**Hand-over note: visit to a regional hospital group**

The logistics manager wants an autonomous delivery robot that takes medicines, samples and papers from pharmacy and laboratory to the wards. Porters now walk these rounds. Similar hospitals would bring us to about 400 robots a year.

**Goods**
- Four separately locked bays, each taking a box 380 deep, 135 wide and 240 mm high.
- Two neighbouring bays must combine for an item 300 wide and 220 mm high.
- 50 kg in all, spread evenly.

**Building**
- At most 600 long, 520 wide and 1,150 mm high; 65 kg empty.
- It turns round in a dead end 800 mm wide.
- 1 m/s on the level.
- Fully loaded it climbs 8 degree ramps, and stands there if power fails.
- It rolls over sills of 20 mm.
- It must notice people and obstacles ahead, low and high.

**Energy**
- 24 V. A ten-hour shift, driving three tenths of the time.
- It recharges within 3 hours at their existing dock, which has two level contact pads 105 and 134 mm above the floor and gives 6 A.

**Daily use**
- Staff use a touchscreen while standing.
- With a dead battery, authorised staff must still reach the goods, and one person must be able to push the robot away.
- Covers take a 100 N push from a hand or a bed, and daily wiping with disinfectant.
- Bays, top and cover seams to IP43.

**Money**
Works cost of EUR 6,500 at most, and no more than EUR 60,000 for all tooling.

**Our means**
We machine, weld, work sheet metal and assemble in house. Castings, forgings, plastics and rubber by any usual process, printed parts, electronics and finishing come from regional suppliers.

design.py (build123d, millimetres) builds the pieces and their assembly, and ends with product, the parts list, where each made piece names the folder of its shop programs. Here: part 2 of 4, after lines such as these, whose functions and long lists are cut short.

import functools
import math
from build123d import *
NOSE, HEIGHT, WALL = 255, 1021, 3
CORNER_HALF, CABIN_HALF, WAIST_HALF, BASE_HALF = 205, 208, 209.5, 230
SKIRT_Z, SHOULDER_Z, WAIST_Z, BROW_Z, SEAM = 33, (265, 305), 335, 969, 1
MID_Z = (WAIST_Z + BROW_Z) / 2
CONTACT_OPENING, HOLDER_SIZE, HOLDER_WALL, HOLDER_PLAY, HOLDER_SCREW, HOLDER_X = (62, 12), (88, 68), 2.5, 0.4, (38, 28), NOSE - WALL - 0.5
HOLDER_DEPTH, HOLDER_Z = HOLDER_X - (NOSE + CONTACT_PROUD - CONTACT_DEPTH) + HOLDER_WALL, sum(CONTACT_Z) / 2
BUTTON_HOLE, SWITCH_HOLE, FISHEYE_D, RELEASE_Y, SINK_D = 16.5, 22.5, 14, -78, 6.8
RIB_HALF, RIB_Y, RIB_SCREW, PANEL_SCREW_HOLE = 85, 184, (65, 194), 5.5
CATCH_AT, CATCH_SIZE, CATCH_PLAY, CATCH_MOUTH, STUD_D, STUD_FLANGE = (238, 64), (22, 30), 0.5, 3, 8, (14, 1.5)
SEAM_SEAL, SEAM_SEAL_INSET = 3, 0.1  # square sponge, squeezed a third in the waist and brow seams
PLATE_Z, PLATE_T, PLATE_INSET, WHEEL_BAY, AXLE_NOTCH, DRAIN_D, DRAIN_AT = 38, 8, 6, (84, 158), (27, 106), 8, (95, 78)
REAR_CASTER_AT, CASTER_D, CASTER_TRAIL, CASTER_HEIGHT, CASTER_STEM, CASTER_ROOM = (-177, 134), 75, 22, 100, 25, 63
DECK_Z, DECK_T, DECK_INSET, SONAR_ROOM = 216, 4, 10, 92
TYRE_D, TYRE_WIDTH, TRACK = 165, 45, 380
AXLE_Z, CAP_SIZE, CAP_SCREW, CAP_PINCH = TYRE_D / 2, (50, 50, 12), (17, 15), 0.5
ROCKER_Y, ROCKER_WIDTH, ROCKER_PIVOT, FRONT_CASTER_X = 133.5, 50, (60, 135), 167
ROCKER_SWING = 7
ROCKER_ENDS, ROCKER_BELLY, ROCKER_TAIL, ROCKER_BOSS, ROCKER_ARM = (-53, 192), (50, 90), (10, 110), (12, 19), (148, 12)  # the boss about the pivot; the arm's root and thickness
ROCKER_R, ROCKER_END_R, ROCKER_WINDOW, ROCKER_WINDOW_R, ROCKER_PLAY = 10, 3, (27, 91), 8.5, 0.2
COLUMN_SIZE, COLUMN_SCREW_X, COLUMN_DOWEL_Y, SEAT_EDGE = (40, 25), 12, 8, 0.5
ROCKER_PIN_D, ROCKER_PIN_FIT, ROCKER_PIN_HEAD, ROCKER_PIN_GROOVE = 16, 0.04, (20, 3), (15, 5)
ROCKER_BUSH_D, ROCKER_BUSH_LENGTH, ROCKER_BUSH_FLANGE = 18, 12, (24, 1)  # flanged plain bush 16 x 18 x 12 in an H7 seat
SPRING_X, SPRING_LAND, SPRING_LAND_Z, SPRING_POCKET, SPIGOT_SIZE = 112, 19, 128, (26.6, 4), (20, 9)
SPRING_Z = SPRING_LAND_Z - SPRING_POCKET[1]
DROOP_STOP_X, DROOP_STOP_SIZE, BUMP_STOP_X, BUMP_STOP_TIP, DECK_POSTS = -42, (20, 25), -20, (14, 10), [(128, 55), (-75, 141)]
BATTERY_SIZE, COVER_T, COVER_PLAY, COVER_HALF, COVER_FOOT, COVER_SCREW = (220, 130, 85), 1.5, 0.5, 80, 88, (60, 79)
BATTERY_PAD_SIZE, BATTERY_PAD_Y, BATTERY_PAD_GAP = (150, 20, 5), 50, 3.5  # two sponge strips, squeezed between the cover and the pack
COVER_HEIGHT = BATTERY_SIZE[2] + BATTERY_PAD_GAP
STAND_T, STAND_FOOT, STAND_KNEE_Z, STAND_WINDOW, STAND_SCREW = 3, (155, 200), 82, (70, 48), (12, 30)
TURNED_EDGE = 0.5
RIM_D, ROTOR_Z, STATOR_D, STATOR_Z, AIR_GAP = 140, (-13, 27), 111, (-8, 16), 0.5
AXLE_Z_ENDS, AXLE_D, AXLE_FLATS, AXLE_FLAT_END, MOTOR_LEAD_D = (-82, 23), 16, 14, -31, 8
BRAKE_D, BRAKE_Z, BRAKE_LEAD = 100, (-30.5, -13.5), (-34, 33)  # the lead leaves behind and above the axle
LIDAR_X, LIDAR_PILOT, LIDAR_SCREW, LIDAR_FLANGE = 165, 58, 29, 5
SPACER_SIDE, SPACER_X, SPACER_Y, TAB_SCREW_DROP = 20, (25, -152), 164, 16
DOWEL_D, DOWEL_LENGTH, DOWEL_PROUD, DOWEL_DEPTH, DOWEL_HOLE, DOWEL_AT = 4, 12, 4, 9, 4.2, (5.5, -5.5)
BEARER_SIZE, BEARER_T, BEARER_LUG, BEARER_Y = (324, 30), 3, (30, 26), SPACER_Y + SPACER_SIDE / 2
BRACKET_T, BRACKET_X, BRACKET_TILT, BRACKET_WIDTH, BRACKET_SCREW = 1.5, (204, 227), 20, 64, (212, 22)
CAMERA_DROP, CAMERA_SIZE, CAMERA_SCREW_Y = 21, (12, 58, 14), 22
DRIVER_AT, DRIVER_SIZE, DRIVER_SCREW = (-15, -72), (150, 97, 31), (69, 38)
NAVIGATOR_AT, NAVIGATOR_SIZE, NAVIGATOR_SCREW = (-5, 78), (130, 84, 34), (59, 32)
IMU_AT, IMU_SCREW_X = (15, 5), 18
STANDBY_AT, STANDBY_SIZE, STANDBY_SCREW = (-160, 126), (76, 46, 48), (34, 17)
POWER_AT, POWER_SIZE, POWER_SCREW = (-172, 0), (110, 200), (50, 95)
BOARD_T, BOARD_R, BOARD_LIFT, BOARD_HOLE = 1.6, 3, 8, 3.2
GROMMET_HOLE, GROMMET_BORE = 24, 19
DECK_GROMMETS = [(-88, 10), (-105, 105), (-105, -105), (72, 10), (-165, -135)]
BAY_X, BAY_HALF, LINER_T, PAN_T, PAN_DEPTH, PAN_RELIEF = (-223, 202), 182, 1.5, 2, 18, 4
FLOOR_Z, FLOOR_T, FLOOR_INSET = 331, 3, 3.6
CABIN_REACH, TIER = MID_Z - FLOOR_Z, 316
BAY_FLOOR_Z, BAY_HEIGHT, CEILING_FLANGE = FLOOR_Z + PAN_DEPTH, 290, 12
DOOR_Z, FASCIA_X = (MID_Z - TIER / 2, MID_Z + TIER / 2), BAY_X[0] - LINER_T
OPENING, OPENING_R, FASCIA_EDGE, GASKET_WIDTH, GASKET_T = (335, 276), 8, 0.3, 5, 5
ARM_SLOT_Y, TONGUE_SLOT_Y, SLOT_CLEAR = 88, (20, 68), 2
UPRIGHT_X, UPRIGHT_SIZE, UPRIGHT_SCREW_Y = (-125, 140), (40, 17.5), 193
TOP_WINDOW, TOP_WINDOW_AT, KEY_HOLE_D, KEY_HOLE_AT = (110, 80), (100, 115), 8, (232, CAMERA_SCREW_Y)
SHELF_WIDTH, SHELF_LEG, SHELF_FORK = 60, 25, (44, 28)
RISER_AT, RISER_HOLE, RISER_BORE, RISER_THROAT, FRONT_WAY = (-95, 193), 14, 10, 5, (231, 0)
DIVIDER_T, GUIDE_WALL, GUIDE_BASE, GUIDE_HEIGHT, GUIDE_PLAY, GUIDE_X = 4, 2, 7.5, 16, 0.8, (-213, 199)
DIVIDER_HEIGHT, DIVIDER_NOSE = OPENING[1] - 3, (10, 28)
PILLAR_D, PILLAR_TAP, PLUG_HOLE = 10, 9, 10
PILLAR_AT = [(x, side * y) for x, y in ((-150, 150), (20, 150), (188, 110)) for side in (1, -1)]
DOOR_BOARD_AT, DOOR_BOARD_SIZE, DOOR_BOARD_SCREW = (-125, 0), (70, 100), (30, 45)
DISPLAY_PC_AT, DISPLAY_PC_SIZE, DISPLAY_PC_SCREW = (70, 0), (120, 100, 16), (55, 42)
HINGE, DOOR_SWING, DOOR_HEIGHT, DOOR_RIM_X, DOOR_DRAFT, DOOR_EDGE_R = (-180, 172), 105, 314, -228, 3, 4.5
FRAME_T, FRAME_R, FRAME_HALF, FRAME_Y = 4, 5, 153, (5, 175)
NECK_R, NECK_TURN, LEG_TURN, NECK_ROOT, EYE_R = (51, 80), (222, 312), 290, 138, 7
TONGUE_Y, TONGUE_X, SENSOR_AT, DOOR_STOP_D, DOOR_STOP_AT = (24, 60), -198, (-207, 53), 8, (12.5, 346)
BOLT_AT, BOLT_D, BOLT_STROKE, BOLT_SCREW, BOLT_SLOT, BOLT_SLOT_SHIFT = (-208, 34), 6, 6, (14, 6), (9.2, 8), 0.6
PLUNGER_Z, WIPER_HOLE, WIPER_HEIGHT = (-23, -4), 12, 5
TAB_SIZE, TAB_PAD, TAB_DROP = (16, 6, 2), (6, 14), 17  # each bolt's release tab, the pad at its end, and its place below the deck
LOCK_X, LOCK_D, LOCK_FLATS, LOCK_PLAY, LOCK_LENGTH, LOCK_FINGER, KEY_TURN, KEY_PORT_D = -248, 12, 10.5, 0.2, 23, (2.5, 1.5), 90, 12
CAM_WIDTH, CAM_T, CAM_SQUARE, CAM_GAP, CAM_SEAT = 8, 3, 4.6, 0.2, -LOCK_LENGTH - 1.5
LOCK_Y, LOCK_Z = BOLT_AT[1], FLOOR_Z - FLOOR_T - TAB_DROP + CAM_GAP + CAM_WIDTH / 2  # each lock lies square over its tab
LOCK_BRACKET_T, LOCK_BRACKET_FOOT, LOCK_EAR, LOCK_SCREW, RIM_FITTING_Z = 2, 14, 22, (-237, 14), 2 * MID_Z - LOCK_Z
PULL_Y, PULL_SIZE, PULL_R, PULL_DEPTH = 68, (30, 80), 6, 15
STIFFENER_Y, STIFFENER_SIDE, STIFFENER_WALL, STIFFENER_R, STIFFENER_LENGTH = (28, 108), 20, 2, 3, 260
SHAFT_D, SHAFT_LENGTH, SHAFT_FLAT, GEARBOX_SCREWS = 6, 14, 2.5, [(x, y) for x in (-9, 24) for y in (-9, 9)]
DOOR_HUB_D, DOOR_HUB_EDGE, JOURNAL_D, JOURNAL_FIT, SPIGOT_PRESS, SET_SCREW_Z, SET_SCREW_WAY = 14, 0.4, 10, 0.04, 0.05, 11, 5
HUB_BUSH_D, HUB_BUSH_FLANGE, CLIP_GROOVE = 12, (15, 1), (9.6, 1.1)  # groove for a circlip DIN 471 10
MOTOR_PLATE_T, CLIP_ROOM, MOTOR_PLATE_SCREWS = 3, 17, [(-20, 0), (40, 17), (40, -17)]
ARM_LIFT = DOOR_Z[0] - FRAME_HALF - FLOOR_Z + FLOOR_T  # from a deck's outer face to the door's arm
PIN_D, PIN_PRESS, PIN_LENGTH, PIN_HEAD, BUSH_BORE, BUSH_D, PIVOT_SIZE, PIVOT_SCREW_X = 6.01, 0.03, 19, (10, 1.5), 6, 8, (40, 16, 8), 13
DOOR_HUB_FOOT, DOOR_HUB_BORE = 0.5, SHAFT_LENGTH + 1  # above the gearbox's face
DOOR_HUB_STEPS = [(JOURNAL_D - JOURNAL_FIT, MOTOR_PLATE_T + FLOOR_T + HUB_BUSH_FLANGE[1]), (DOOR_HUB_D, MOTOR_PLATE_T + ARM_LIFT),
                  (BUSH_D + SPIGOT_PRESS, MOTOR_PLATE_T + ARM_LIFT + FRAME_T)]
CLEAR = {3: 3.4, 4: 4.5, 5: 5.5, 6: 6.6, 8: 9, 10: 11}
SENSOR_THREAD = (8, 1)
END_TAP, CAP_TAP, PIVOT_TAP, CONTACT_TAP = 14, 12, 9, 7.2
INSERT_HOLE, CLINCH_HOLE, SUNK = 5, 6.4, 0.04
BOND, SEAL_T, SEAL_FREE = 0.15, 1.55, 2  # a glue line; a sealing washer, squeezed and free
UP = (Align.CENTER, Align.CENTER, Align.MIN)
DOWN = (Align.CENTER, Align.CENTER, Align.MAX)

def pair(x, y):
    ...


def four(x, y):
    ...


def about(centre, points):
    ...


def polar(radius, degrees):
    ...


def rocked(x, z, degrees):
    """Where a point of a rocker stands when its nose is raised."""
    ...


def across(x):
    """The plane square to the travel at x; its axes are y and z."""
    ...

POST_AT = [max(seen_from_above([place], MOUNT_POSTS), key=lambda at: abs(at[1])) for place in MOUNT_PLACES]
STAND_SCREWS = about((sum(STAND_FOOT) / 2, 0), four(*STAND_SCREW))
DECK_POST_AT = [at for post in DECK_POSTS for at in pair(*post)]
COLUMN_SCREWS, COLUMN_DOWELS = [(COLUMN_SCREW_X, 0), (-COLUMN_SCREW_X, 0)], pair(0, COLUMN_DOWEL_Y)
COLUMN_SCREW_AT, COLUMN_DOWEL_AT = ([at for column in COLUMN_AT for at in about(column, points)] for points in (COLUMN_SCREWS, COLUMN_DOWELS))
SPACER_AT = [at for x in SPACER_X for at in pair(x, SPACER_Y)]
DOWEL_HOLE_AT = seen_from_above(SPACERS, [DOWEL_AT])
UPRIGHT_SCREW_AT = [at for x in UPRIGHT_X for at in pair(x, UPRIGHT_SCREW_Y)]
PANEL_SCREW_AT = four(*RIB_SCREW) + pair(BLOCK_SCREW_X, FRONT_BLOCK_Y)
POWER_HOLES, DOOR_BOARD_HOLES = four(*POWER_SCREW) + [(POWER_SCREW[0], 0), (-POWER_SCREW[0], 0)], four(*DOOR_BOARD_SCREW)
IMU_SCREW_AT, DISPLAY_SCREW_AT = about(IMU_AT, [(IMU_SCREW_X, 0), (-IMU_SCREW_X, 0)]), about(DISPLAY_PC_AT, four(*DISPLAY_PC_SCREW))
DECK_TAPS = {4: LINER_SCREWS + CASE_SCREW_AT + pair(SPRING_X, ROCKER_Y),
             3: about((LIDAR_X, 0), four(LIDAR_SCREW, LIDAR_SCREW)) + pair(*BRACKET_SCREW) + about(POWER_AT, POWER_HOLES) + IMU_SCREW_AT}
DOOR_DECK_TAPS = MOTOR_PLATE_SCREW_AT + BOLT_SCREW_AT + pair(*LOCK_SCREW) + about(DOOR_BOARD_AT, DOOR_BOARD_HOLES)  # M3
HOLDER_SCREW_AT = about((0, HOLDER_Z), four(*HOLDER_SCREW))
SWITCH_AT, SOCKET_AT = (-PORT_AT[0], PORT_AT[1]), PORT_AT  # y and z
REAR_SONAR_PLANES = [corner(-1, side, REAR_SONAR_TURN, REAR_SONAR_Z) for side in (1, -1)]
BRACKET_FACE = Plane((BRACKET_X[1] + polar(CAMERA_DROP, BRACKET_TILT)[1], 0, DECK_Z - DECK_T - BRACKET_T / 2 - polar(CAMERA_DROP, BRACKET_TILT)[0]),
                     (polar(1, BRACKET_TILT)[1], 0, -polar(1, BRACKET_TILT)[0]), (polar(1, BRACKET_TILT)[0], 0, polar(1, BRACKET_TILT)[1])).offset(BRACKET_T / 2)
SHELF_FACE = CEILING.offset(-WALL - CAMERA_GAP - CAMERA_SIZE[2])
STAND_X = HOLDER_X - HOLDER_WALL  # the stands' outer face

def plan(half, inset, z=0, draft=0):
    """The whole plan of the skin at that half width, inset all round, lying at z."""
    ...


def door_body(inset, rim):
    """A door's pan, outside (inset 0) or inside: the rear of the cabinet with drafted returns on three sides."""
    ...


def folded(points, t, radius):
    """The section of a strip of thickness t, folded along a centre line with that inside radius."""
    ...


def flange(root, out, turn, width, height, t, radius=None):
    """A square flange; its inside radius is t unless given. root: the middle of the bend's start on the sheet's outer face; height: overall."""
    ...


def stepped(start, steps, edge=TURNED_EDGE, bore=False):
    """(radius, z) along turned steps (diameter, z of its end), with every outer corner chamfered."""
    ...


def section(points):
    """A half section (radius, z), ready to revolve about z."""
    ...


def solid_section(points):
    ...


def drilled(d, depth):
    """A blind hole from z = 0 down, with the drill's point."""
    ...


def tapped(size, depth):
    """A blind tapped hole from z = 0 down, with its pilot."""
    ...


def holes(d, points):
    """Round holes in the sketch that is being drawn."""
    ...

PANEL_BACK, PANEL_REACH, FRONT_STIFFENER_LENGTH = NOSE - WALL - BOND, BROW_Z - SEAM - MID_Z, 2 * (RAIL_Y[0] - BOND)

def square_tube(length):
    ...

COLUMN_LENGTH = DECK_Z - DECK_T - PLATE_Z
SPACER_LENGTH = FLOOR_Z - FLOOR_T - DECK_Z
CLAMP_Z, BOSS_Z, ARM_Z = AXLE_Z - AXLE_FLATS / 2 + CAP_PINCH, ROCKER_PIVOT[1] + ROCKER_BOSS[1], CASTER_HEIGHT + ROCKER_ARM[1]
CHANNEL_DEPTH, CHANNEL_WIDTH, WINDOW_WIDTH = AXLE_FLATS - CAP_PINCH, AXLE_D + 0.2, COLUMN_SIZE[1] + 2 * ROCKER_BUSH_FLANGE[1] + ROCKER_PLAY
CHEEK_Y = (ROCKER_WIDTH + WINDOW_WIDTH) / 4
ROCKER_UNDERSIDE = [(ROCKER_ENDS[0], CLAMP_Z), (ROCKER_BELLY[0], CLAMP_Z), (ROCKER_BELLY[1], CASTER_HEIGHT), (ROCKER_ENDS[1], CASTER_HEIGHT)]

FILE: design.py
ROCKER_FRONT = [(ROCKER_ENDS[1], ARM_Z), (ROCKER_ARM[0], ARM_Z), (SPRING_X + SPRING_LAND, SPRING_LAND_Z), (SPRING_X - SPRING_LAND, SPRING_LAND_Z), (ROCKER_PIVOT[0] + ROCKER_BOSS[0], BOSS_Z)]
ROCKER_BACK = [(ROCKER_PIVOT[0] - ROCKER_BOSS[0], BOSS_Z), ROCKER_TAIL, (ROCKER_ENDS[0], ROCKER_TAIL[1])]


def rocker_outline():
    """In x and z."""
    with BuildSketch() as outline:
        Polygon(*ROCKER_UNDERSIDE, *ROCKER_FRONT, *ROCKER_BACK, align=None)
        fillet(outline.vertices().filter_by(lambda v: ROCKER_ENDS[0] < v.X < ROCKER_ENDS[1]), ROCKER_R)
        fillet(outline.vertices().filter_by(lambda v: not ROCKER_ENDS[0] + 1 < v.X < ROCKER_ENDS[1] - 1), ROCKER_END_R)
    return outline.sketch


def cross_bore(d, width):
    """A bore along z with a lead-in at both mouths."""
    return Solid.revolve(solid_section(stepped(-width / 2, [(d, width / 2)], SEAT_EDGE, bore=True)), 360, Axis.Z)


def make_rocker():
    """A balance beam with the hub motor at its tail and the front caster at its nose, so that the tyre takes a fixed share of any load. Its cheeks straddle the column."""
    with BuildPart() as rocker:
        extrude(Plane.XZ * rocker_outline(), amount=ROCKER_WIDTH / 2, both=True)
        with BuildSketch():
            with Locations((sum(ROCKER_WINDOW) / 2, 0)):
                RectangleRounded(ROCKER_WINDOW[1] - ROCKER_WINDOW[0], WINDOW_WIDTH, ROCKER_WINDOW_R)
            with Locations((FRONT_CASTER_X, 0)):
                Circle(CLEAR[10] / 2)
        extrude(amount=BOSS_Z, mode=Mode.SUBTRACT)
        with Locations(Plane.XZ), Locations(ROCKER_PIVOT):
            add(cross_bore(ROCKER_PIN_D, ROCKER_WIDTH), mode=Mode.SUBTRACT)
        with Locations(*[(x, y, BOSS_Z) for x, y in pair(ROCKER_PIVOT[0], CHEEK_Y)]):
            Cylinder(5 / 2, ROCKER_BOSS[1], align=DOWN, mode=Mode.SUBTRACT)
        with Locations((SPRING_X, 0, SPRING_Z)):
            Cylinder(SPRING_POCKET[0] / 2, SPRING_POCKET[1], align=UP, mode=Mode.SUBTRACT)
        with Locations((0, 0, CLAMP_Z)):
            Box(CHANNEL_WIDTH, ROCKER_WIDTH, CHANNEL_DEPTH, align=UP, mode=Mode.SUBTRACT)
        with Locations(*[Pos(x, y, CLAMP_Z) * Rot(X=180) for x, y in four(*CAP_SCREW)]):
            add(tapped(5, CAP_TAP), mode=Mode.SUBTRACT)
    return rocker.part


def make_rocker_column():
    """It stands between base plate and lidar deck; two dowels in its foot set the wheel's toe."""
    with BuildPart() as column:
        Box(*COLUMN_SIZE, COLUMN_LENGTH, align=UP)
        with Locations(Pos(Z=ROCKER_PIVOT[1] - PLATE_Z) * Rot(X=90)):
            add(cross_bore(ROCKER_BUSH_D, COLUMN_SIZE[1]), mode=Mode.SUBTRACT)
        with Locations(Pos(Z=COLUMN_LENGTH), Rot(X=180)), Locations(*COLUMN_SCREWS):
            add(tapped(6, END_TAP), mode=Mode.SUBTRACT)
        with Locations(Rot(X=180)), Locations(*COLUMN_DOWELS):
            add(drilled(DOWEL_D, DOWEL_DEPTH), mode=Mode.SUBTRACT)
    return column.part


ROCKER_PIN_GROOVES = [ROCKER_WIDTH / 2 + way * CHEEK_Y for way in (1, -1)]


def rocker_pin_profile():
    (d, head), shank_d = ROCKER_PIN_HEAD, ROCKER_PIN_D - ROCKER_PIN_FIT
    return [(d / 2, -head), *stepped(-head, [(d, 0), (shank_d, ROCKER_WIDTH)])[2:]]


def make_rocker_pin():
    """A set screw in each cheek of the rocker bears in one of its grooves; it turns in the column's bushes."""
    with BuildPart() as pin:
        revolve(solid_section(rocker_pin_profile()), Axis.Z)
        with BuildSketch(*[Plane.XY.offset(z) for z in ROCKER_PIN_GROOVES]):
            Circle(ROCKER_PIN_D / 2)
            Circle(ROCKER_PIN_GROOVE[0] / 2, mode=Mode.SUBTRACT)
        extrude(amount=ROCKER_PIN_GROOVE[1] / 2, both=True, mode=Mode.SUBTRACT)
    return pin.part


def make_axle_cap():
    with BuildPart() as cap:
        Box(*CAP_SIZE, align=DOWN)
        with Locations(*four(*CAP_SCREW)):
            Hole(CLEAR[5] / 2)
    return cap.part


def make_battery_cover():
    length, width, height = *BATTERY_SIZE[:2], COVER_HEIGHT
    side, end, top, t = width / 2 + COVER_PLAY + COVER_T / 2, length / 2 + COVER_PLAY - COVER_T, height + COVER_T / 2, COVER_T
    with BuildPart() as cover:
        hat = folded([(-COVER_FOOT, t / 2), (-side, t / 2), (-side, top), (side, top), (side, t / 2), (COVER_FOOT, t / 2)], t, t)
        extrude(Plane.YZ * hat, amount=COVER_HALF, both=True)
        with Locations((0, 0, height)):
            Box(2 * end, width - 50, t, align=UP)
        for way in (1, -1):
            add(flange((way * end, 0, height + t), (way, 0, 0), (0, 0, -1), width - 50, 20, t))
        with Locations(*four(*COVER_SCREW)):
            Hole(CLEAR[4] / 2, 2 * t)
    return cover.part


def stand():
    """A strip on the base plate that leans over a skirt's block, and stands up just behind the skirt."""
    foot, x = PLATE_Z + STAND_T / 2, STAND_X - STAND_T / 2
    with BuildPart() as strip:
        line = [(STAND_FOOT[0], foot), (STAND_FOOT[1], foot), (x, STAND_KNEE_Z), (x, HOLDER_Z + HOLDER_SIZE[1] / 2)]
        extrude(Plane.XZ * folded(line, STAND_T, STAND_T), amount=HOLDER_SIZE[0] / 2, both=True)
        fillet([*strip.edges().filter_by(Axis.X).group_by(Axis.Z)[-1], *strip.edges().filter_by(Axis.Z).group_by(Axis.X)[0]], 6)
        with Locations(*[(*at, foot) for at in STAND_SCREWS]):
            Hole(CLEAR[5] / 2, STAND_T)
    return strip.part


def make_contact_stand():
    """It takes the dock's push to the base plate."""
    with BuildPart() as strip:
        add(stand())
        with BuildSketch(across(STAND_X)):
            with Locations((0, HOLDER_Z)):
                RectangleRounded(*STAND_WINDOW, 8)
            with Locations(*HOLDER_SCREW_AT):
                Circle(3 / 2)
        extrude(amount=-STAND_T, mode=Mode.SUBTRACT)
    return strip.part


def make_switch_stand():
    """Turned about, it holds main switch and charging socket behind their ports in the rear skirt."""
    with BuildPart() as strip:
        add(stand())
        for (y, z), d in ((SWITCH_AT, SWITCH_HOLE), (SOCKET_AT, BUTTON_HOLE)):
            with BuildSketch(across(STAND_X)), Locations((-y, z)):
                Circle(d / 2)
        extrude(amount=-STAND_T, mode=Mode.SUBTRACT)
    return strip.part


# ================================================================ lidar deck
def make_lidar_deck():
    with BuildPart() as deck:
        with BuildSketch(Plane.XY.offset(DECK_Z)):
            add(plan(CABIN_HALF, DECK_INSET))
            with Locations(*[(plane.origin.X, plane.origin.Y) for plane in REAR_SONAR_PLANES]):
                Rectangle(SONAR_ROOM, SONAR_ROOM, rotation=45, mode=Mode.SUBTRACT)
            holes(LIDAR_PILOT, [(LIDAR_X, 0)])
            holes(GROMMET_HOLE, DECK_GROMMETS)
            holes(CLEAR[6], POST_AT + DECK_POST_AT + COLUMN_SCREW_AT + SPACER_AT)
            holes(CLEAR[8], pair(BUMP_STOP_X, ROCKER_Y))
            holes(DOWEL_HOLE, DOWEL_HOLE_AT)
            for size, points in DECK_TAPS.items():
                holes(size, points)
        extrude(amount=-DECK_T)
    return deck.part


def make_spacer():
    """One dowel clocks it on the lidar deck; another, on top, places the cabin."""
    with BuildPart() as spacer:
        Box(SPACER_SIDE, SPACER_SIDE, SPACER_LENGTH, align=UP)
        with Locations(Rot(X=180)):
            add(tapped(6, END_TAP), mode=Mode.SUBTRACT)
        with Locations(Pos(Z=SPACER_LENGTH - TAB_SCREW_DROP) * Rot(X=90)):
            Hole(6 / 2)
        with Locations(Pos(*DOWEL_AT) * Rot(X=180), Pos(*DOWEL_AT, SPACER_LENGTH)):
            add(drilled(DOWEL_D, DOWEL_DEPTH), mode=Mode.SUBTRACT)
    return spacer.part


def make_camera_bracket():
    z = DECK_Z - DECK_T - BRACKET_T / 2
    drop, lean = polar(CAMERA_DROP + 7, BRACKET_TILT)
    with BuildPart() as bracket:
        extrude(Plane.XZ * folded([(BRACKET_X[0], z), (BRACKET_X[1], z), (BRACKET_X[1] + lean, z - drop)], BRACKET_T, BRACKET_T), amount=BRACKET_WIDTH / 2, both=True)
        with BuildSketch(Plane.XY.offset(z)), Locations(*pair(*BRACKET_SCREW)):
            Circle(CLEAR[3] / 2)
        with BuildSketch(BRACKET_FACE):
            with Locations(*pair(0, CAMERA_SCREW_Y)):
                Circle(CLEAR[3] / 2)
            SlotOverall(16, 8, rotation=90)
        extrude(amount=2 * BRACKET_T, both=True, mode=Mode.SUBTRACT)
    return bracket.part


def bare_board(size, screws):
    with BuildPart() as board:
        with BuildSketch():
            RectangleRounded(*size, BOARD_R)
            holes(BOARD_HOLE, screws)
        extrude(amount=BOARD_T)
    return board.part


def make_power_board():
    return bare_board(POWER_SIZE, POWER_HOLES)


def make_door_board():
    return bare_board(DOOR_BOARD_SIZE, DOOR_BOARD_HOLES)


# ================================================================ cabin
def deck_outline(bolt_hole):
    """What the floor deck and the top deck share: seats for two door drives, the cabin's screws, and open notches in which the risers are laid with their plugs on."""
    with BuildSketch() as outline:
        add(plan(CABIN_HALF, FLOOR_INSET))
        holes(HUB_BUSH_D, pair(*HINGE))
        holes(bolt_hole, pair(*BOLT_AT))
        holes(3, DOOR_DECK_TAPS)
        holes(SENSOR_THREAD[0], pair(*SENSOR_AT))
        holes(CLEAR[5], UPRIGHT_SCREW_AT)
        holes(PANEL_SCREW_HOLE, PANEL_SCREW_AT)
        holes(RISER_HOLE, pair(*RISER_AT))
        with Locations(*pair(RISER_AT[0], RISER_AT[1] + RISER_HOLE / 2)):
            Rectangle(RISER_THROAT, RISER_HOLE, mode=Mode.SUBTRACT)
    return outline.sketch


def make_floor_deck():
    """It roofs the base's electrics: wipers close it round the bolts, and its screws and sensors go in with thread sealant."""
    with BuildPart() as deck:
        with BuildSketch(Plane.XY.offset(FLOOR_Z)):
            add(deck_outline(WIPER_HOLE))
            holes(DOWEL_HOLE, DOWEL_HOLE_AT)
            holes(4, four(*CATCH_AT))
        extrude(amount=-FLOOR_T)
    return deck.part


def make_left_bearer():
    """It lies on the outer faces of two spacers, and its lugs reach out under two uprights. Its top edge is at z = 0."""
    t, lug, reach = BEARER_T, *BEARER_LUG
    with BuildPart() as bearer:
        with BuildSketch(Plane.XZ) as web:
            Rectangle(*BEARER_SIZE, align=(Align.CENTER, Align.MAX))
            fillet(web.vertices(), t)
            with Locations(*[(x, 0) for x in UPRIGHT_X]):
                Rectangle(lug + 2 * t, 5 * t, mode=Mode.SUBTRACT)
            with Locations(*[(x, -2 * t) for x in UPRIGHT_X]):
                Rectangle(lug, t, align=(Align.CENTER, Align.MAX))
            holes(CLEAR[6], [(x, -TAB_SCREW_DROP) for x in SPACER_X])
        extrude(amount=-t)
        for x in UPRIGHT_X:
            add(flange((x, 0, -2 * t), (0, 0, 1), (0, 1, 0), lug, reach, t))
        with Locations(*[(x, UPRIGHT_SCREW_Y - BEARER_Y) for x in UPRIGHT_X]):
            Hole(CLEAR[5] / 2, t)
    return bearer.part


def make_right_bearer():
    return mirror(make_left_bearer(), Plane.XZ)


def make_top_deck():
    with BuildPart() as deck:
        with BuildSketch(Plane.XY.offset(MID_Z + CABIN_REACH)):
            add(deck_outline(BOLT_D + 1))
            holes(3, DISPLAY_SCREW_AT)
            holes(CLEAR[3], PILLAR_AT)
            holes(GROMMET_HOLE, [FRONT_WAY])
            holes(KEY_HOLE_D, pair(*KEY_HOLE_AT))  # for a hex key to the upper camera's screws
            with Locations(*pair(*TOP_WINDOW_AT)):
                RectangleRounded(*TOP_WINDOW, 20, mode=Mode.SUBTRACT)
        extrude(amount=FLOOR_T)
    return deck.part


def make_cabin_wall():
    y, x = BAY_HALF + LINER_T / 2, BAY_X[1] + LINER_T / 2
    with BuildPart() as wall:
        extrude(folded([(BAY_X[0], y), (x, y), (x, SEAM / 4)], LINER_T, LINER_T), amount=CABIN_REACH, both=True)
        with Locations(*[Pos(HINGE[0] + dx, y, 0) * Rot(X=90) for dx in (PIVOT_SCREW_X, -PIVOT_SCREW_X)]):
            Hole(CLEAR[4] / 2, LINER_T)
        with Locations(*[Pos(HINGE[0], y, z) * Rot(X=90) for z in (TIER, -TIER)]):
            Hole(SET_SCREW_WAY / 2, LINER_T)
    return wall.part


def make_pan():
    """Floor and shelf: its face is at z = 0 and its flanges hang down."""
    t = PAN_T
    rear, front, side = BAY_X[0] + 2 * t, BAY_X[1] - 2 * t, BAY_HALF - 2 * t
    lip = (TONGUE_SLOT_Y[1] + ARM_SLOT_Y) / 2, ARM_SLOT_Y - TONGUE_SLOT_Y[1]
    lips = [(0, 2 * TONGUE_SLOT_Y[0]), lip, (-lip[0], lip[1])]
    with BuildPart() as pan:
        with BuildSketch():
            with Locations((rear, 0)):
                Rectangle(front - rear, 2 * side, align=(Align.MIN, Align.CENTER))
            for y0, y1 in (TONGUE_SLOT_Y, (ARM_SLOT_Y, side)):  # over the doors' arms it has no lip, and butts on the fascia
                with Locations(*pair(rear, (y0 + y1) / 2)):
                    Rectangle(2 * (rear - BAY_X[0]), y1 - y0 - 2 * PAN_RELIEF)
            for y in (TONGUE_SLOT_Y[0] + PAN_RELIEF / 2, TONGUE_SLOT_Y[1] - PAN_RELIEF / 2, ARM_SLOT_Y + PAN_RELIEF / 2):
                holes(PAN_RELIEF, pair(rear, y))
        extrude(amount=-t)
        add(flange((front, 0, 0), (1, 0, 0), (0, 0, -1), 2 * side, PAN_DEPTH, t))
        for way in (1, -1):
            add(flange(((rear + front) / 2, way * side, 0), (0, way, 0), (0, 0, -1), front - rear, PAN_DEPTH, t))
        for y, width in lips:
            add(flange((rear, y, 0), (-1, 0, 0), (0, 0, -1), width, PAN_DEPTH, t))
        with Locations(Pos(HINGE[0], 0, MID_Z - BAY_FLOOR_Z - TIER) * Rot(X=90)):
            Hole(SET_SCREW_WAY / 2)
            with Locations((PIVOT_SCREW_X, 0), (-PIVOT_SCREW_X, 0)):
                Hole(CLEAR[4] / 2)
    return pan.part


def make_roof():
    """A pan turned over. The top is unscrewed from the upper bay, through its plugged holes."""
    with BuildPart() as roof:
        add(make_pan())
        with Locations(*PILLAR_AT):
            Hole(PLUG_HOLE / 2, PAN_T)
    return roof.part


def make_bay_ceiling():
    """It shuts the lower bay off from the slots of the doors' middle arms. Its top is at z = 0, and its rear edge butts on the fascia."""
    t = LINER_T
    rear, front, side = BAY_X[0], BAY_X[1] - 2 * t, BAY_HALF - 2 * t
    with BuildPart() as ceiling:
        with Locations((rear, 0)):
            Box(front - rear, 2 * side, t, align=(Align.MIN, Align.CENTER, Align.MAX))
        add(flange((front, 0, 0), (1, 0, 0), (0, 0, -1), 2 * side, CEILING_FLANGE, t))
        for way in (1, -1):
            add(flange(((rear + front) / 2, way * side, 0), (0, way, 0), (0, 0, -1), front - rear, CEILING_FLANGE, t))
    return ceiling.part


def make_camera_shelf():
    """A fork on the cabin's front wall; it holds the upper camera clear of the front panel."""
    t, middle = LINER_T, SHELF_FACE.offset(-LINER_T / 2)
    x, way = BAY_X[1] + LINER_T + t / 2, middle.x_dir
    knee, tip = middle.origin + way * ((x - middle.origin.X) / way.X), middle.origin + way * (CAMERA_SIZE[0] / 2)
    with BuildPart() as shelf:
        extrude(Plane.XZ * folded([(x, knee.Z - SHELF_LEG), (x, knee.Z), (tip.X, tip.Z)], t, t), amount=SHELF_WIDTH / 2, both=True)
        with BuildSketch(middle):
            RectangleRounded(*SHELF_FORK, 3)
            with Locations(*pair(0, CAMERA_SCREW_Y)):
                Circle(CLEAR[3] / 2)
        extrude(amount=t, both=True, mode=Mode.SUBTRACT)
    return shelf.part


def fascia_outline():
    rail = FRAME_HALF - FRAME_T - SLOT_CLEAR
    with BuildSketch(across(BAY_X[0])) as outline:
        Rectangle(2 * (BAY_HALF + LINER_T), 2 * CABIN_REACH)
        with Locations((0, TIER / 2), (0, -TIER / 2)):
            RectangleRounded(*OPENING, OPENING_R, mode=Mode.SUBTRACT)
        with Locations(*[(side * (ARM_SLOT_Y + 50), z) for side in (1, -1) for z in (-TIER, 0, TIER)]):
            RectangleRounded(100, TIER - 2 * rail, 2, mode=Mode.SUBTRACT)
        with Locations(*four(sum(TONGUE_SLOT_Y) / 2, TIER)):
            RectangleRounded(TONGUE_SLOT_Y[1] - TONGUE_SLOT_Y[0], TIER - 2 * rail, 2, mode=Mode.SUBTRACT)
    return outline.sketch


def make_fascia():
    """Hands pass it on their way into the bays and out again, so its edges are broken on both faces."""
    with BuildPart() as fascia:
        extrude(fascia_outline(), amount=-LINER_T)
        chamfer(fascia.faces().filter_by(Axis.X).edges(), FASCIA_EDGE)
    return fascia.part


def make_upright():
    """A channel with closed ends; its back lies on y = 0."""
    t, (width, depth) = LINER_T, UPRIGHT_SIZE
    web, length = width - 4 * t, 2 * CABIN_REACH - 4 * t
    with BuildPart() as upright:
        Box(web, t, length, align=(Align.CENTER, Align.MIN, Align.CENTER))
        for way in (1, -1):
            add(flange((way * web / 2, 0, 0), (way, 0, 0), (0, 1, 0), length, depth, t))
            add(flange((0, 0, way * length / 2), (0, 0, way), (0, 1, 0), web, depth, t))
        with Locations((0, UPRIGHT_SCREW_Y - BAY_HALF - LINER_T)):
            Hole(CLINCH_HOLE / 2)
    return upright.part


def make_gasket():
    with BuildPart() as gasket:
        with BuildSketch(across(FASCIA_X)):
            RectangleRounded(OPENING[0] + 2 * GASKET_WIDTH, OPENING[1] + 2 * GASKET_WIDTH, OPENING_R + GASKET_WIDTH)
            RectangleRounded(*OPENING, OPENING_R, mode=Mode.SUBTRACT)
        extrude(amount=-GASKET_T)
    return gasket.part


GUIDE_GROOVE = (DIVIDER_T + GUIDE_PLAY) / 2
GUIDE_OUTLINE = [(-GUIDE_GROOVE - GUIDE_WALL, 0), (GUIDE_GROOVE + GUIDE_WALL, 0), (GUIDE_GROOVE + GUIDE_WALL, GUIDE_HEIGHT), (GUIDE_GROOVE, GUIDE_HEIGHT),
                 (GUIDE_GROOVE, GUIDE_BASE), (-GUIDE_GROOVE, GUIDE_BASE), (-GUIDE_GROOVE, GUIDE_HEIGHT), (-GUIDE_GROOVE - GUIDE_WALL, GUIDE_HEIGHT)]
GUIDE_HOLLOW = [(-GUIDE_GROOVE, GUIDE_WALL), (GUIDE_GROOVE, GUIDE_WALL), (GUIDE_GROOVE, GUIDE_BASE - GUIDE_WALL), (-GUIDE_GROOVE, GUIDE_BASE - GUIDE_WALL)]

FLOOR_GUIDE_LENGTH, WALL_GUIDE_LENGTH = GUIDE_X[1] - GUIDE_X[0], OPENING[1] - 20
NOSE_HALF = [(0, DIVIDER_NOSE[1] / 2), (GUIDE_WALL, DIVIDER_NOSE[1] / 2), (GUIDE_WALL, DIVIDER_T / 2 + BOND + GUIDE_WALL), (DIVIDER_NOSE[0], DIVIDER_T / 2 + BOND + GUIDE_WALL),
             (DIVIDER_NOSE[0], DIVIDER_T / 2 + BOND), (GUIDE_WALL, DIVIDER_T / 2 + BOND)]
NOSE_OUTLINE = [(x, -y) for x, y in NOSE_HALF] + NOSE_HALF[::-1]


def guide(length):
    with BuildPart() as rail:
        with BuildSketch(Plane.YZ):
            Polygon(*GUIDE_OUTLINE, align=None)
            Polygon(*GUIDE_HOLLOW, align=None, mode=Mode.SUBTRACT)
        extrude(amount=length)
    return rail.part


def make_floor_guide():
    return guide(FLOOR_GUIDE_LENGTH)


def make_wall_guide():
    return guide(WALL_GUIDE_LENGTH)


def make_divider():
    rear = FASCIA_X + GUIDE_WALL
    with BuildPart() as divider:
        with BuildSketch(Plane.XZ), Locations((rear, 0)):
            RectangleRounded(BAY_X[1] - GUIDE_BASE - rear, DIVIDER_HEIGHT, 4, align=Align.MIN)
        extrude(amount=DIVIDER_T / 2, both=True)
    return divider.part


def make_divider_nose():
    """A tee on the divider's edge. It is the grip, and it lies behind both doors' frames: either shut door keeps the divider in."""
    with BuildPart() as nose:
        with BuildSketch():
            Polygon(*NOSE_OUTLINE, align=None)
        extrude(amount=DIVIDER_HEIGHT)
    return nose.part


# ================================================================ doors
def make_door_skin():
    with BuildPart() as skin:
        add(door_body(0, DOOR_RIM_X))
        add(door_body(WALL, DOOR_RIM_X + 6), mode=Mode.SUBTRACT)
        with BuildSketch(across(-NOSE)), Locations((PULL_Y, 0)):
            RectangleRounded(*PULL_SIZE, PULL_R)
        extrude(amount=WALL, mode=Mode.SUBTRACT)
    return skin.part


def swan_neck():
    """The arm's plan: it bows round the side panel's edge, so that the hinge stays hidden."""
    root, (inner, outer) = DOOR_RIM_X + FRAME_R, NECK_R
    with BuildSketch() as neck:
        with Locations(HINGE):
            Circle(outer)
            Circle(inner, mode=Mode.SUBTRACT)
        Polygon(HINGE, *about(HINGE, [polar(2 * outer, turn) for turn in NECK_TURN]), align=None, mode=Mode.INTERSECT)
        Polygon(HINGE, *about(HINGE, [polar(inner + EYE_R, turn) for turn in (LEG_TURN, NECK_TURN[1])]), align=None)  # the leg widens with its bending moment
        for turn, reach in ((LEG_TURN, inner + EYE_R), (NECK_TURN[1], outer - EYE_R)):
            with Locations(*about(HINGE, [polar(reach / 2, turn)])):
                SlotCenterToCenter(reach, 2 * EYE_R, rotation=turn)
        with Locations((root, HINGE[1] - outer)):
            Rectangle(HINGE[0] - root, outer - inner, align=Align.MIN)
            Rectangle(10, NECK_ROOT - HINGE[1] + outer - 1, align=Align.MIN)
        with Locations((root, HINGE[1] - outer)):
            Rectangle(2 * outer, 2 * outer, align=Align.MIN, mode=Mode.INTERSECT)
        holes(BUSH_D, [HINGE])
    return neck.sketch


def door_frame(driven):
    """The liner of a left door with its two arms; driven is -1 if the gearmotor is below, 1 if above."""
    t, back, bend = FRAME_T, DOOR_RIM_X - FRAME_T, FRAME_T + FRAME_R
    neck_y = (HINGE[1] - NECK_R[1], NECK_ROOT - 1)
    folds = [(neck_y, 1), (neck_y, -1), (TONGUE_Y, driven)]
    with BuildPart() as frame:
        with BuildSketch(across(back)):
            with Locations((sum(FRAME_Y) / 2, 0)):
                RectangleRounded(FRAME_Y[1] - FRAME_Y[0], 2 * FRAME_HALF, 4)
            for (y0, y1), end in folds:
                with Locations(((y0 + y1) / 2, end * FRAME_HALF)):
                    Rectangle(y1 - y0 + 2 * t, 2 * bend + 1, mode=Mode.SUBTRACT)
                with Locations(((y0 + y1) / 2, end * (FRAME_HALF - bend - t))):
                    Rectangle(y1 - y0, 2 * t)
        extrude(amount=t)
        for (y0, y1), end in folds:
            add(flange((back, (y0 + y1) / 2, end * (FRAME_HALF - bend)), (0, 0, end), (1, 0, 0), y1 - y0, bend + 2, t, FRAME_R))
        with BuildSketch(Plane.XY.offset(-driven * (FRAME_HALF - t / 2))):
            add(swan_neck())
        with BuildSketch(Plane.XY.offset(driven * (FRAME_HALF - t / 2))) as arm:
            with Locations((back + bend, TONGUE_Y[0])):
                Rectangle(TONGUE_X - back - bend, TONGUE_Y[1] - TONGUE_Y[0], align=Align.MIN)
            fillet(arm.vertices().group_by(Axis.X)[-1], 5)
            add(swan_neck())
            with Locations((BOLT_AT[0] + BOLT_SLOT_SHIFT, BOLT_AT[1])):  # the bolt finds it with the door on its stop, or up to 0.9 degrees short
                SlotOverall(*BOLT_SLOT, mode=Mode.SUBTRACT)
        extrude(amount=t / 2, both=True)
    return frame.part


def make_door_frame_a():
    return door_frame(-1)


def make_door_frame_b():
    return door_frame(1)


def make_door_stiffener():
    return square_tube(STIFFENER_LENGTH)


def door_hub_profile():
    return stepped(DOOR_HUB_FOOT, DOOR_HUB_STEPS, DOOR_HUB_EDGE)


def make_door_hub():
    """The door's driven pivot. Its knurled spigot is pressed into the arm and its journal runs in the deck, so the gearmotor's shaft takes only torque."""
    with BuildPart() as hub:
        revolve(solid_section(door_hub_profile()), Axis.Z)
        with Locations(Pos(Z=DOOR_HUB_FOOT) * Rot(X=180)):
            add(drilled(SHAFT_D, DOOR_HUB_BORE - DOOR_HUB_FOOT), mode=Mode.SUBTRACT)
            Cone(SHAFT_D / 2, SHAFT_D / 2 + DOOR_HUB_EDGE, DOOR_HUB_EDGE, align=DOWN, mode=Mode.SUBTRACT)
        with BuildSketch(Plane.XY.offset(MOTOR_PLATE_T)):
            Circle(JOURNAL_D / 2)
            Circle(CLIP_GROOVE[0] / 2, mode=Mode.SUBTRACT)
        extrude(amount=-CLIP_GROOVE[1], mode=Mode.SUBTRACT)
        with BuildSketch(Plane.YZ), Locations((0, SET_SCREW_Z)):
            Circle(4 / 2)
        extrude(amount=-DOOR_HUB_D, mode=Mode.SUBTRACT)
    return hub.part


def make_motor_plate():
    """It is screwed to the deck from outside, so that the gearmotor comes off and the door stays hung."""
    (heel, _), (toe, ear), _ = MOTOR_PLATE_SCREWS
    with BuildPart() as plate:
        with BuildSketch() as outline:
            with Locations(((heel + toe) / 2, 0)):
                RectangleRounded(toe - heel + 10, 30, 10)
            with Locations((toe, 0)):
                SlotCenterToCenter(2 * ear, 10, rotation=90)
            holes(CLIP_ROOM, [(0, 0)])
            holes(CLEAR[3], MOTOR_PLATE_SCREWS)
        extrude(outline.sketch, amount=MOTOR_PLATE_T)
        with Locations(*[(x, y, MOTOR_PLATE_T) for x, y in GEARBOX_SCREWS]):
            CounterSinkHole(CLEAR[3] / 2, SINK_D / 2, MOTOR_PLATE_T, 90)
    return plate.part


def make_lock_bracket():
    """It holds two locks by their flats, on the deck that carries their bolts, so that no barrel turns and no cover's place matters to a cam."""
    t, under = LOCK_BRACKET_T, FLOOR_Z - FLOOR_T
    with BuildPart() as bracket:
        with BuildSketch(Plane.XY.offset(under)) as foot:
            with Locations((LOCK_X + 2 * t, 0)):
                Rectangle(LOCK_BRACKET_FOOT, 2 * LOCK_Y + LOCK_EAR, align=(Align.MIN, Align.CENTER))
            fillet(foot.vertices().group_by(Axis.X)[-1], t)
            holes(CLEAR[3], pair(*LOCK_SCREW))
        extrude(amount=-t)
        for x, y in pair(LOCK_X + 2 * t, LOCK_Y):
            add(flange((x, y, under), (-1, 0, 0), (0, 0, -1), LOCK_EAR, under - LOCK_Z + LOCK_EAR / 2, t))
        fillet(bracket.edges().filter_by(Axis.X).group_by(Axis.Z)[0], LOCK_EAR / 4)
        with BuildSketch(*[across(LOCK_X).shift_origin((LOCK_X, y, LOCK_Z)) for y in (LOCK_Y, -LOCK_Y)]):
            Circle((LOCK_D + LOCK_PLAY) / 2)
            Rectangle(LOCK_EAR, LOCK_FLATS + LOCK_PLAY, mode=Mode.INTERSECT)
        extrude(amount=t, mode=Mode.SUBTRACT)
    return bracket.part


PIVOT_PIN_Y = HINGE[1] - (BAY_HALF - PAN_T - PIVOT_SIZE[1] / 2)


def make_pivot_block():
    with BuildPart() as block:
        Box(*PIVOT_SIZE)
        with Locations((0, PIVOT_PIN_Y)):
            Hole((PIN_D - PIN_PRESS) / 2)
        with Locations(*[Pos(x, PIVOT_SIZE[1] / 2) * Rot(X=-90) for x in (PIVOT_SCREW_X, -PIVOT_SCREW_X)]):
            add(tapped(4, PIVOT_TAP), mode=Mode.SUBTRACT)
    return block.part


def pivot_pin_profile():
    return [(PIN_HEAD[0] / 2, -PIN_HEAD[1]), *stepped(-PIN_HEAD[1], [(PIN_HEAD[0], 0), (PIN_D, PIN_LENGTH)], DOOR_HUB_EDGE)[2:]]


def make_pivot_pin():
    """The lower door's top arm lies on its head, so that both arms of a door share a load."""
    with BuildPart() as pin:
        revolve(solid_section(pivot_pin_profile()), Axis.Z)
    return pin.part


# ================================================================ bought: fasteners and bearings
def shank(d, length):
    return [(0, -length), (0.39 * d, -length), (d / 2, 0.12 * d - length)]


def hexagon(flats, z=0):
    with BuildSketch(Plane.XY.offset(z)) as outline:
        RegularPolygon(flats / 2, 6, major_radius=False)
    return outline.sketch


@functools.cache
def make_button_screw(d, length):
    head, height, key = {3: 5.7, 4: 7.6, 5: 9.5, 6: 10.5}[d] / 2, 0.55 * d, {3: 2, 4: 2.5, 5: 3, 6: 4}[d]
    with BuildPart() as screw:
        with BuildSketch(Plane.XZ):
            with BuildLine():
                Polyline((0.4 * d, height), (0, height), *shank(d, length), (d / 2, 0), (head, 0), (head, 0.15 * height))
                RadiusArc((head, 0.15 * height), (0.4 * d, height), -1.1 * d)
            make_face()
        revolve()
        extrude(hexagon(key, height), amount=-0.6 * height, mode=Mode.SUBTRACT)
    return screw.part


@functools.cache
def make_cap_screw(d, length):
    head, key = 1.7 * d, 0.8 * d
    with BuildPart() as screw:
        revolve(section([*shank(d, length), (d / 2, 0), (head / 2, 0), (head / 2, 0.9 * d), (0.45 * head, d), (0, d)]), Axis.Z)
        extrude(hexagon(key, d), amount=-0.55 * d, mode=Mode.SUBTRACT)
    return screw.part


def make_countersunk_screw(length):
    with BuildPart() as screw:
        revolve(section([*shank(3, length), (1.5, -1.86), (3.36, 0), (0, 0)]), Axis.Z)
        extrude(hexagon(2), amount=-1.3, mode=Mode.SUBTRACT)
    return screw.part


def make_set_screw(d, length):
    with BuildPart() as screw:
        revolve(section([*shank(d, length), (d / 2, 0), (0, 0)]), Axis.Z)
        extrude(hexagon(d / 2), amount=-1.5, mode=Mode.SUBTRACT)
    return screw.part


def make_nut(d, flats, height, collar=0):
    with BuildPart() as nut:
        extrude(hexagon(flats), amount=height)
        Cylinder(0.46 * flats, height + collar, align=UP)
        Hole(d / 2)
    return nut.part


def make_sleeve(bore, steps, start=0, edge=0):
    """A turned standard part: a bore through steps of (diameter, z of its end)."""
    with BuildPart() as sleeve:
        outside = stepped(start, steps, edge)
        revolve(section(outside + stepped(start, [(bore, steps[-1][1])], edge, bore=True)[::-1]) if bore else solid_section(outside), Axis.Z)
    return sleeve.part


def make_standoff():
    with BuildPart() as standoff:
        extrude(hexagon(5.5), amount=BOARD_LIFT)
        Cylinder(1.5, 5, align=DOWN)
        with Locations((0, 0, BOARD_LIFT)):
            Hole(1.5, BOARD_LIFT - 2)
    return standoff.part


def make_circlip():
    with BuildPart() as clip:
        with BuildSketch():
            Circle(CLIP_GROOVE[0] / 2 + 1.7)
            with Locations(*pair(6, 2.4)):
                Circle(1.7)
            holes(1.5, pair(6.2, 2.4))
            holes(CLIP_GROOVE[0], [(0, 0)])
            Rectangle(CLIP_ROOM, 1, align=(Align.MIN, Align.CENTER), mode=Mode.SUBTRACT)
        extrude(amount=1)
    return clip.part


def make_seam_seal():
    with BuildPart() as seal:
        with BuildSketch():
            add(plan(CABIN_HALF, SEAM_SEAL_INSET))
            add(plan(CABIN_HALF, SEAM_SEAL_INSET + SEAM_SEAL), mode=Mode.SUBTRACT)
        extrude(amount=SEAM_SEAL / 2, both=True)
        split(bisect_by=across(FASCIA_X))  # its ends butt on the sill seal
    return seal.part


def make_jamb_seal():
    with BuildPart() as seal:
        Box(SEAM_SEAL, SEAM_SEAL, 2 * PANEL_REACH, align=(Align.MIN, Align.MIN, Align.CENTER))
    return seal.part


def make_bolt_wiper():
    """It sits in the floor deck, whose face is at z = 0, and its lip stands above any water there."""
    seat, lip, way = WIPER_HOLE / 2 + 0.1, BOLT_D / 2 - 0.1, BOLT_D / 2 + 0.5
    with BuildPart() as wiper:
        revolve(section([(way, -FLOOR_T), (seat, -FLOOR_T), (seat, 0), (seat + 1, 0), (seat + 1, 1), (way, WIPER_HEIGHT), (lip, WIPER_HEIGHT), (way, WIPER_HEIGHT - 2)]), Axis.Z)
    return wiper.part


def make_blanking_grommet(hole, t):
    return make_sleeve(0, [(hole + 0.8, -t), (hole, 0), (hole + 3, 1)], -t - 1)


def make_grommet(t, hole=GROMMET_HOLE, bore=GROMMET_BORE):
    return make_sleeve(bore, [(hole + 1.6, -t), (hole, 0), (hole + 4, 1.5)], -t - 1.5)


# ================================================================ bought: running gear
def make_tyre():
    with BuildPart() as tyre:
        with BuildSketch(Plane.XZ) as tread:
            with Locations((RIM_D / 2, 0)):
                Rectangle((TYRE_D - RIM_D) / 2, TYRE_WIDTH, align=(Align.MIN, Align.CENTER))
            fillet(tread.vertices().group_by(Axis.X)[-1], 8)
            with Locations(*pair(TYRE_D / 2, 7)):
                Rectangle(4, 2.5, mode=Mode.SUBTRACT)
        revolve()
    return tyre.part


def make_rotor():
    """The wheel's shell, with a recess for the brake. Magnets, ball bearings and encoder are the unit's own."""
    (inner, outer), rim, room = ROTOR_Z, TYRE_WIDTH / 2, STATOR_D / 2 + AIR_GAP
    bore, recess, floor, roof = AXLE_D / 2 + 0.03, BRAKE_D / 2 + 2, STATOR_Z[0] - 0.1, STATOR_Z[1] + 0.1
    with BuildPart() as rotor:
        revolve(section([(bore, inner), (recess, inner), (recess, -rim), (RIM_D / 2, -rim), (RIM_D / 2, rim), (room, rim), (20, outer), (0, outer),
                         (0, AXLE_Z_ENDS[1] + 1), (bore, AXLE_Z_ENDS[1] + 1), (bore, roof), (room, roof), (room, floor), (bore, floor)]), Axis.Z)
    return rotor.part


def make_stator():
    """With its axle, which is clamped on two flats; the lead is potted in the axle's end."""
    start, end = AXLE_Z_ENDS
    with BuildPart() as stator:
        revolve(solid_section(stepped(start, [(AXLE_D, STATOR_Z[0]), (STATOR_D, STATOR_Z[1]), (AXLE_D, end)])), Axis.Z)
        with Locations(*[(0, side * (AXLE_FLATS / 2 + 2), start) for side in (1, -1)]):
            Box(AXLE_D, 4, AXLE_FLAT_END - start, align=UP, mode=Mode.SUBTRACT)
    return stator.part


def make_brake():
    """Springs apply it, and 24 V lifts it."""
    return make_sleeve(AXLE_D, [(BRAKE_D, BRAKE_Z[1])], BRAKE_Z[0], TURNED_EDGE)


def make_caster_head():
    with BuildPart() as head:
        revolve(solid_section(stepped(83, [(18, 85.9), (12, 92), (44, CASTER_HEIGHT), (10, CASTER_HEIGHT + CASTER_STEM)], 0.6)), Axis.Z)
    return head.part


def make_caster_fork():
    with BuildPart() as fork:
        with BuildSketch(Plane.XZ.offset(-14)):
            Polygon((-15, 88), (-CASTER_TRAIL - 9, CASTER_D / 2 + 2), (-CASTER_TRAIL + 8, CASTER_D / 2 - 4), (14, 76), (14, 88), align=None)
            with Locations((-CASTER_TRAIL, CASTER_D / 2)):
                Circle(10)
        extrude(amount=-2.5)
        mirror(about=Plane.XZ)
        with Locations((0, 0, 86)):
            Cylinder(22, 5.95, align=UP)
            Hole(6.05, 10)
        with Locations(Pos(-CASTER_TRAIL, 0, CASTER_D / 2) * Rot(X=90)):
            Cylinder(4, 38)
    return fork.part


def make_caster_wheel():
    with BuildPart() as wheel:
        Cylinder(CASTER_D / 2, 24)
        fillet(wheel.edges().filter_by(GeomType.CIRCLE), 6)
        Cylinder(9, 27.8)
        Hole(4.04)
    return wheel.part


DROOP_STUD, BUMP_STOP_END = PLATE_T, DECK_Z + 10
BUMP_STOP_Z = rocked(BUMP_STOP_X - BUMP_STOP_TIP[0] / 3, ROCKER_TAIL[1], -ROCKER_SWING)[1]


def make_droop_stop():
    return make_sleeve(0, [(6, 0), DROOP_STOP_SIZE], -DROOP_STUD, 0.5)


def make_bump_stop():
    d, height = BUMP_STOP_TIP
    return make_sleeve(0, [(d, BUMP_STOP_Z + height), (8, BUMP_STOP_END)], BUMP_STOP_Z, 0.5)


# ================================================================ bought: door drives; z = 0 is the mounting face
GEARMOTOR_SOCKET, BOLT_SOCKET, SENSOR_END = (78, 0, -13), (9, 0, -20), (0, 0, -14)


def make_gearmotor():
    with BuildPart() as motor:
        with BuildSketch(), Locations((8, 0)):
            RectangleRounded(46, 32, 3)
        extrude(amount=-25)
        with Locations(Pos(31, 0, -13) * Rot(Y=90)):
            Cylinder(12, 43, align=UP)
        with Locations(GEARMOTOR_SOCKET):
            Box(5, 14, 6, align=(Align.MAX, Align.CENTER, Align.CENTER))
        Cylinder(SHAFT_D / 2 + 0.02, 40, mode=Mode.SUBTRACT)
        with Locations(*GEARBOX_SCREWS):
            Hole(1.5, 6)
    return motor.part


def make_gearmotor_shaft():
    with BuildPart() as shaft:
        with Locations((0, 0, -20)):
            Cylinder(SHAFT_D / 2 - 0.015, 20 + SHAFT_LENGTH, align=UP)
        chamfer(shaft.edges().sort_by(Axis.Z)[-1], 0.3)
        with Locations((-SHAFT_FLAT - 1, 0, MOTOR_PLATE_T + 1)):
            Box(2, SHAFT_D, 20, align=UP, mode=Mode.SUBTRACT)
    return shaft.part


def make_solenoid():
    with BuildPart() as case:
        Box(BOLT_SCREW[0] + 4, 2 * BOLT_SCREW[1] + 6, 2, align=(Align.MIN, Align.CENTER, Align.MAX))
        Box(18, 18, 30, align=DOWN)
        with Locations(*pair(*BOLT_SCREW)):
            Hole(CLEAR[3] / 2)
        Hole(BOLT_D / 2 + 0.05, 5)
        with Locations((0, 0, PLUNGER_Z[1])):
            Cylinder(5.05, PLUNGER_Z[1] - PLUNGER_Z[0] + BOLT_STROKE, align=DOWN, mode=Mode.SUBTRACT)
        with Locations((0, 0, 0.5 - TAB_DROP)):
            Box(TAB_SIZE[0], TAB_SIZE[1] + 0.4, TAB_SIZE[2] + BOLT_STROKE + 1, align=(Align.MAX, Align.CENTER, Align.MAX), mode=Mode.SUBTRACT)
    return case.part


def make_bolt():
    with BuildPart() as bolt:
        revolve(solid_section(stepped(PLUNGER_Z[0], [(10, PLUNGER_Z[1]), (BOLT_D, ARM_LIFT + FRAME_T)], 0.8)), Axis.Z)
        with BuildSketch(Plane.XY.offset(-TAB_DROP)), Locations((-TAB_SIZE[0], 0)):
            for size in (TAB_SIZE[:2], TAB_PAD):
                Rectangle(*size, align=(Align.MIN, Align.CENTER))
        extrude(amount=-TAB_SIZE[2])
    return bolt.part


def make_key_lock():
    """Its flange lies on the bracket at z = 0, and its barrel has two flats. The ends of a notch in its back stop the plug's finger."""
    width, t = LOCK_FINGER
    with BuildPart() as lock:
        revolve(solid_section(stepped(-LOCK_LENGTH, [(LOCK_D, 0), (LOCK_D + 3, 2)], 0.3)), Axis.Z)
        with Locations(*pair(0, LOCK_FLATS / 2 + 1)):
            Box(LOCK_D, 2, LOCK_LENGTH, align=DOWN, mode=Mode.SUBTRACT)
        with Locations((width / 2 + 0.02, -width / 2 - 0.02, -LOCK_LENGTH)):
            Box(LOCK_D, LOCK_D, t + 0.05, align=(Align.MAX, Align.MIN, Align.MIN), mode=Mode.SUBTRACT)
        with Locations((0, 0, 2)):
            CounterBoreHole(3.53, 4.8, 1.5, LOCK_LENGTH + 2)
    return lock.part


def make_key_plug():
    with BuildPart() as plug:
        revolve(solid_section(stepped(CAM_SEAT, [(7, 0.55), (9.4, 2)], 0)), Axis.Z)
        with Locations((0, 0, -LOCK_LENGTH)):
            Box(LOCK_FLATS / 2 - 0.3, *LOCK_FINGER, align=(Align.MAX, Align.CENTER, Align.MIN))
        with Locations((0, 0, CAM_SEAT)):
            Box(CAM_SQUARE, CAM_SQUARE, CAM_T - 0.2, align=DOWN)
            Hole(3 / 2, 6)
        with Locations((0, 0, 2)):
            Box(1.2, 5, 12, align=DOWN, mode=Mode.SUBTRACT)
    return plug.part


def make_key_cam():
    """It is screwed on the plug's square. Its round nose presses on the flat of the bolt's tab, always along the bolt, and a quarter turn ends on dead centre."""
    with BuildPart() as cam:
        with BuildSketch(Plane.XY.offset(CAM_SEAT)):
            with Locations((BOLT_STROKE / 2, 0)):
                SlotCenterToCenter(BOLT_STROKE, CAM_WIDTH)
            Rectangle(CAM_SQUARE, CAM_SQUARE, mode=Mode.SUBTRACT)
        extrude(amount=-CAM_T)
    return cam.part


def make_door_pull():
    """A cup with a rim, on the skin at z = 0."""
    width, height = PULL_SIZE
    with BuildPart() as pull:
        for grown, amount in ((3, 1), (-0.1, -PULL_DEPTH)):
            with BuildSketch():
                RectangleRounded(width + 2 * grown, height + 2 * grown, PULL_R + grown)
            extrude(amount=amount)
        with BuildSketch(Plane.XY.offset(1.5 - PULL_DEPTH)):
            RectangleRounded(width - 3, height - 3, PULL_R - 1.5)
        extrude(amount=PULL_DEPTH, mode=Mode.SUBTRACT)
    return pull.part


def make_door_sensor():
    with BuildPart() as sensor:
        with Locations(SENSOR_END):
            Cylinder(SENSOR_THREAD[0] / 2, ARM_LIFT - 1.5 - SENSOR_END[2], align=UP)
        extrude(hexagon(13), amount=-4)
    return sensor.part


def make_edge_seal():
    """A foot on the door's frame, and a lip that meets the other door's."""
    with BuildPart() as seal:
        with BuildSketch():
            Polygon((0, 12), (0, 1.5), (1.8, -0.2), (3, -0.2), (3, 0.6), (0.8, 2.2), (0.8, 12), align=None)
        extrude(amount=OPENING[1] / 2, both=True)
    return seal.part


# ================================================================ bought: electrics
def cased_unit(size, screw, hole, fins, sockets=None):
    """A flanged case with cooling ribs, and keyed sockets on top."""
    length, width, height = size
    with BuildPart() as unit:
        with BuildSketch():
            RectangleRounded(length, width, 3)
            holes(hole, four(*screw))
        extrude(amount=2)
        Box(2 * screw[0] - 12, width, height, align=UP)
        if fins:
            with Locations((0, 0, height)), GridLocations(0, 6, 1, fins):
                Box(length / 3, 3, 5, align=DOWN, mode=Mode.SUBTRACT)
        for x, y in (sockets or {}).values():
            with Locations((x, y, height)):
                Box(9, 11, SOCKET_HEIGHT, align=UP)
    return unit.part


SOCKET_HEIGHT, IMU_HEIGHT = 4, 11
DRIVER_SOCKETS = {"left motor": (-40, 36), "supply": (-40, 6), "right motor": (-28, -34), "halt": (-54, 21), "bus": (52, 36)}
NAVIGATOR_SOCKETS = {"supply": (-42, -32), "board": (-42, -12), "riser": (-42, 28), "lidar": (42, -32), "camera": (42, -18), "bus": (42, -4), "imu": (28, -32)}
DISPLAY_PLUG, DISPLAY_PLUG_Z = (25, 12, 9), 9
DISPLAY_SOCKETS = {"riser": (-1, -27), "screen": (-1, -9), "fisheye": (-1, 9), "supply": (-1, 27), "camera": (1, 0), "left speaker": (1, 14), "right speaker": (1, -14),
                   "left aerial": (1, 28), "right aerial": (1, -28)}  # rear or front, and y
DISPLAY_REACH = DISPLAY_PC_SCREW[0] - 6 + DISPLAY_PLUG[0]


def make_wheel_driver():
    return cased_unit(DRIVER_SIZE, DRIVER_SCREW, CLEAR[4], 14, DRIVER_SOCKETS)


def make_navigator():
    return cased_unit(NAVIGATOR_SIZE, NAVIGATOR_SCREW, CLEAR[4], 12, NAVIGATOR_SOCKETS)


def make_display_computer():
    """Its sockets face front and rear, and are drawn with their plugs in."""
    with BuildPart() as unit:
        add(cased_unit(DISPLAY_PC_SIZE, DISPLAY_PC_SCREW, CLEAR[3], 14))
        with Locations(*[(way * (DISPLAY_REACH - DISPLAY_PLUG[0] / 2), y, DISPLAY_PLUG_Z) for way, y in DISPLAY_SOCKETS.values()]):
            Box(*DISPLAY_PLUG)
    return unit.part


def make_imu():
    with BuildPart() as imu:
        Box(2 * IMU_SCREW_X + 8, 26, 2, align=UP)
        Box(26, 26, IMU_HEIGHT, align=UP)
        Box(9, 9, IMU_HEIGHT + SOCKET_HEIGHT, align=UP)
        with Locations((IMU_SCREW_X, 0), (-IMU_SCREW_X, 0)):
            Hole(CLEAR[3] / 2)
    return imu.part


BATTERY_SOCKET = (-BATTERY_SIZE[0] / 2 - 8, 0, 40)


def make_battery():
    with BuildPart() as battery:
        Box(*BATTERY_SIZE, align=UP)
        fillet(battery.edges(), 4)
        with Locations(BATTERY_SOCKET):
            Box(9, 28, 12, align=(Align.MIN, Align.CENTER, Align.CENTER))
    return battery.part


def make_battery_pad():
    with BuildPart() as pad:
        Box(*BATTERY_PAD_SIZE, align=DOWN)
    return pad.part


STANDBY_SOCKET = (-6, -STANDBY_SIZE[1] / 2 - 2, 34)


def make_standby_battery():
    """Twenty AAA cells in a flanged case."""
    with BuildPart() as battery:
        add(cased_unit(STANDBY_SIZE, STANDBY_SCREW, CLEAR[4], 0))
        with Locations(STANDBY_SOCKET):
            Box(9, SOCKET_HEIGHT, 7, align=(Align.CENTER, Align.MIN, Align.CENTER))
    return battery.part


LIDAR_SOCKET = (-32, 0, -18)
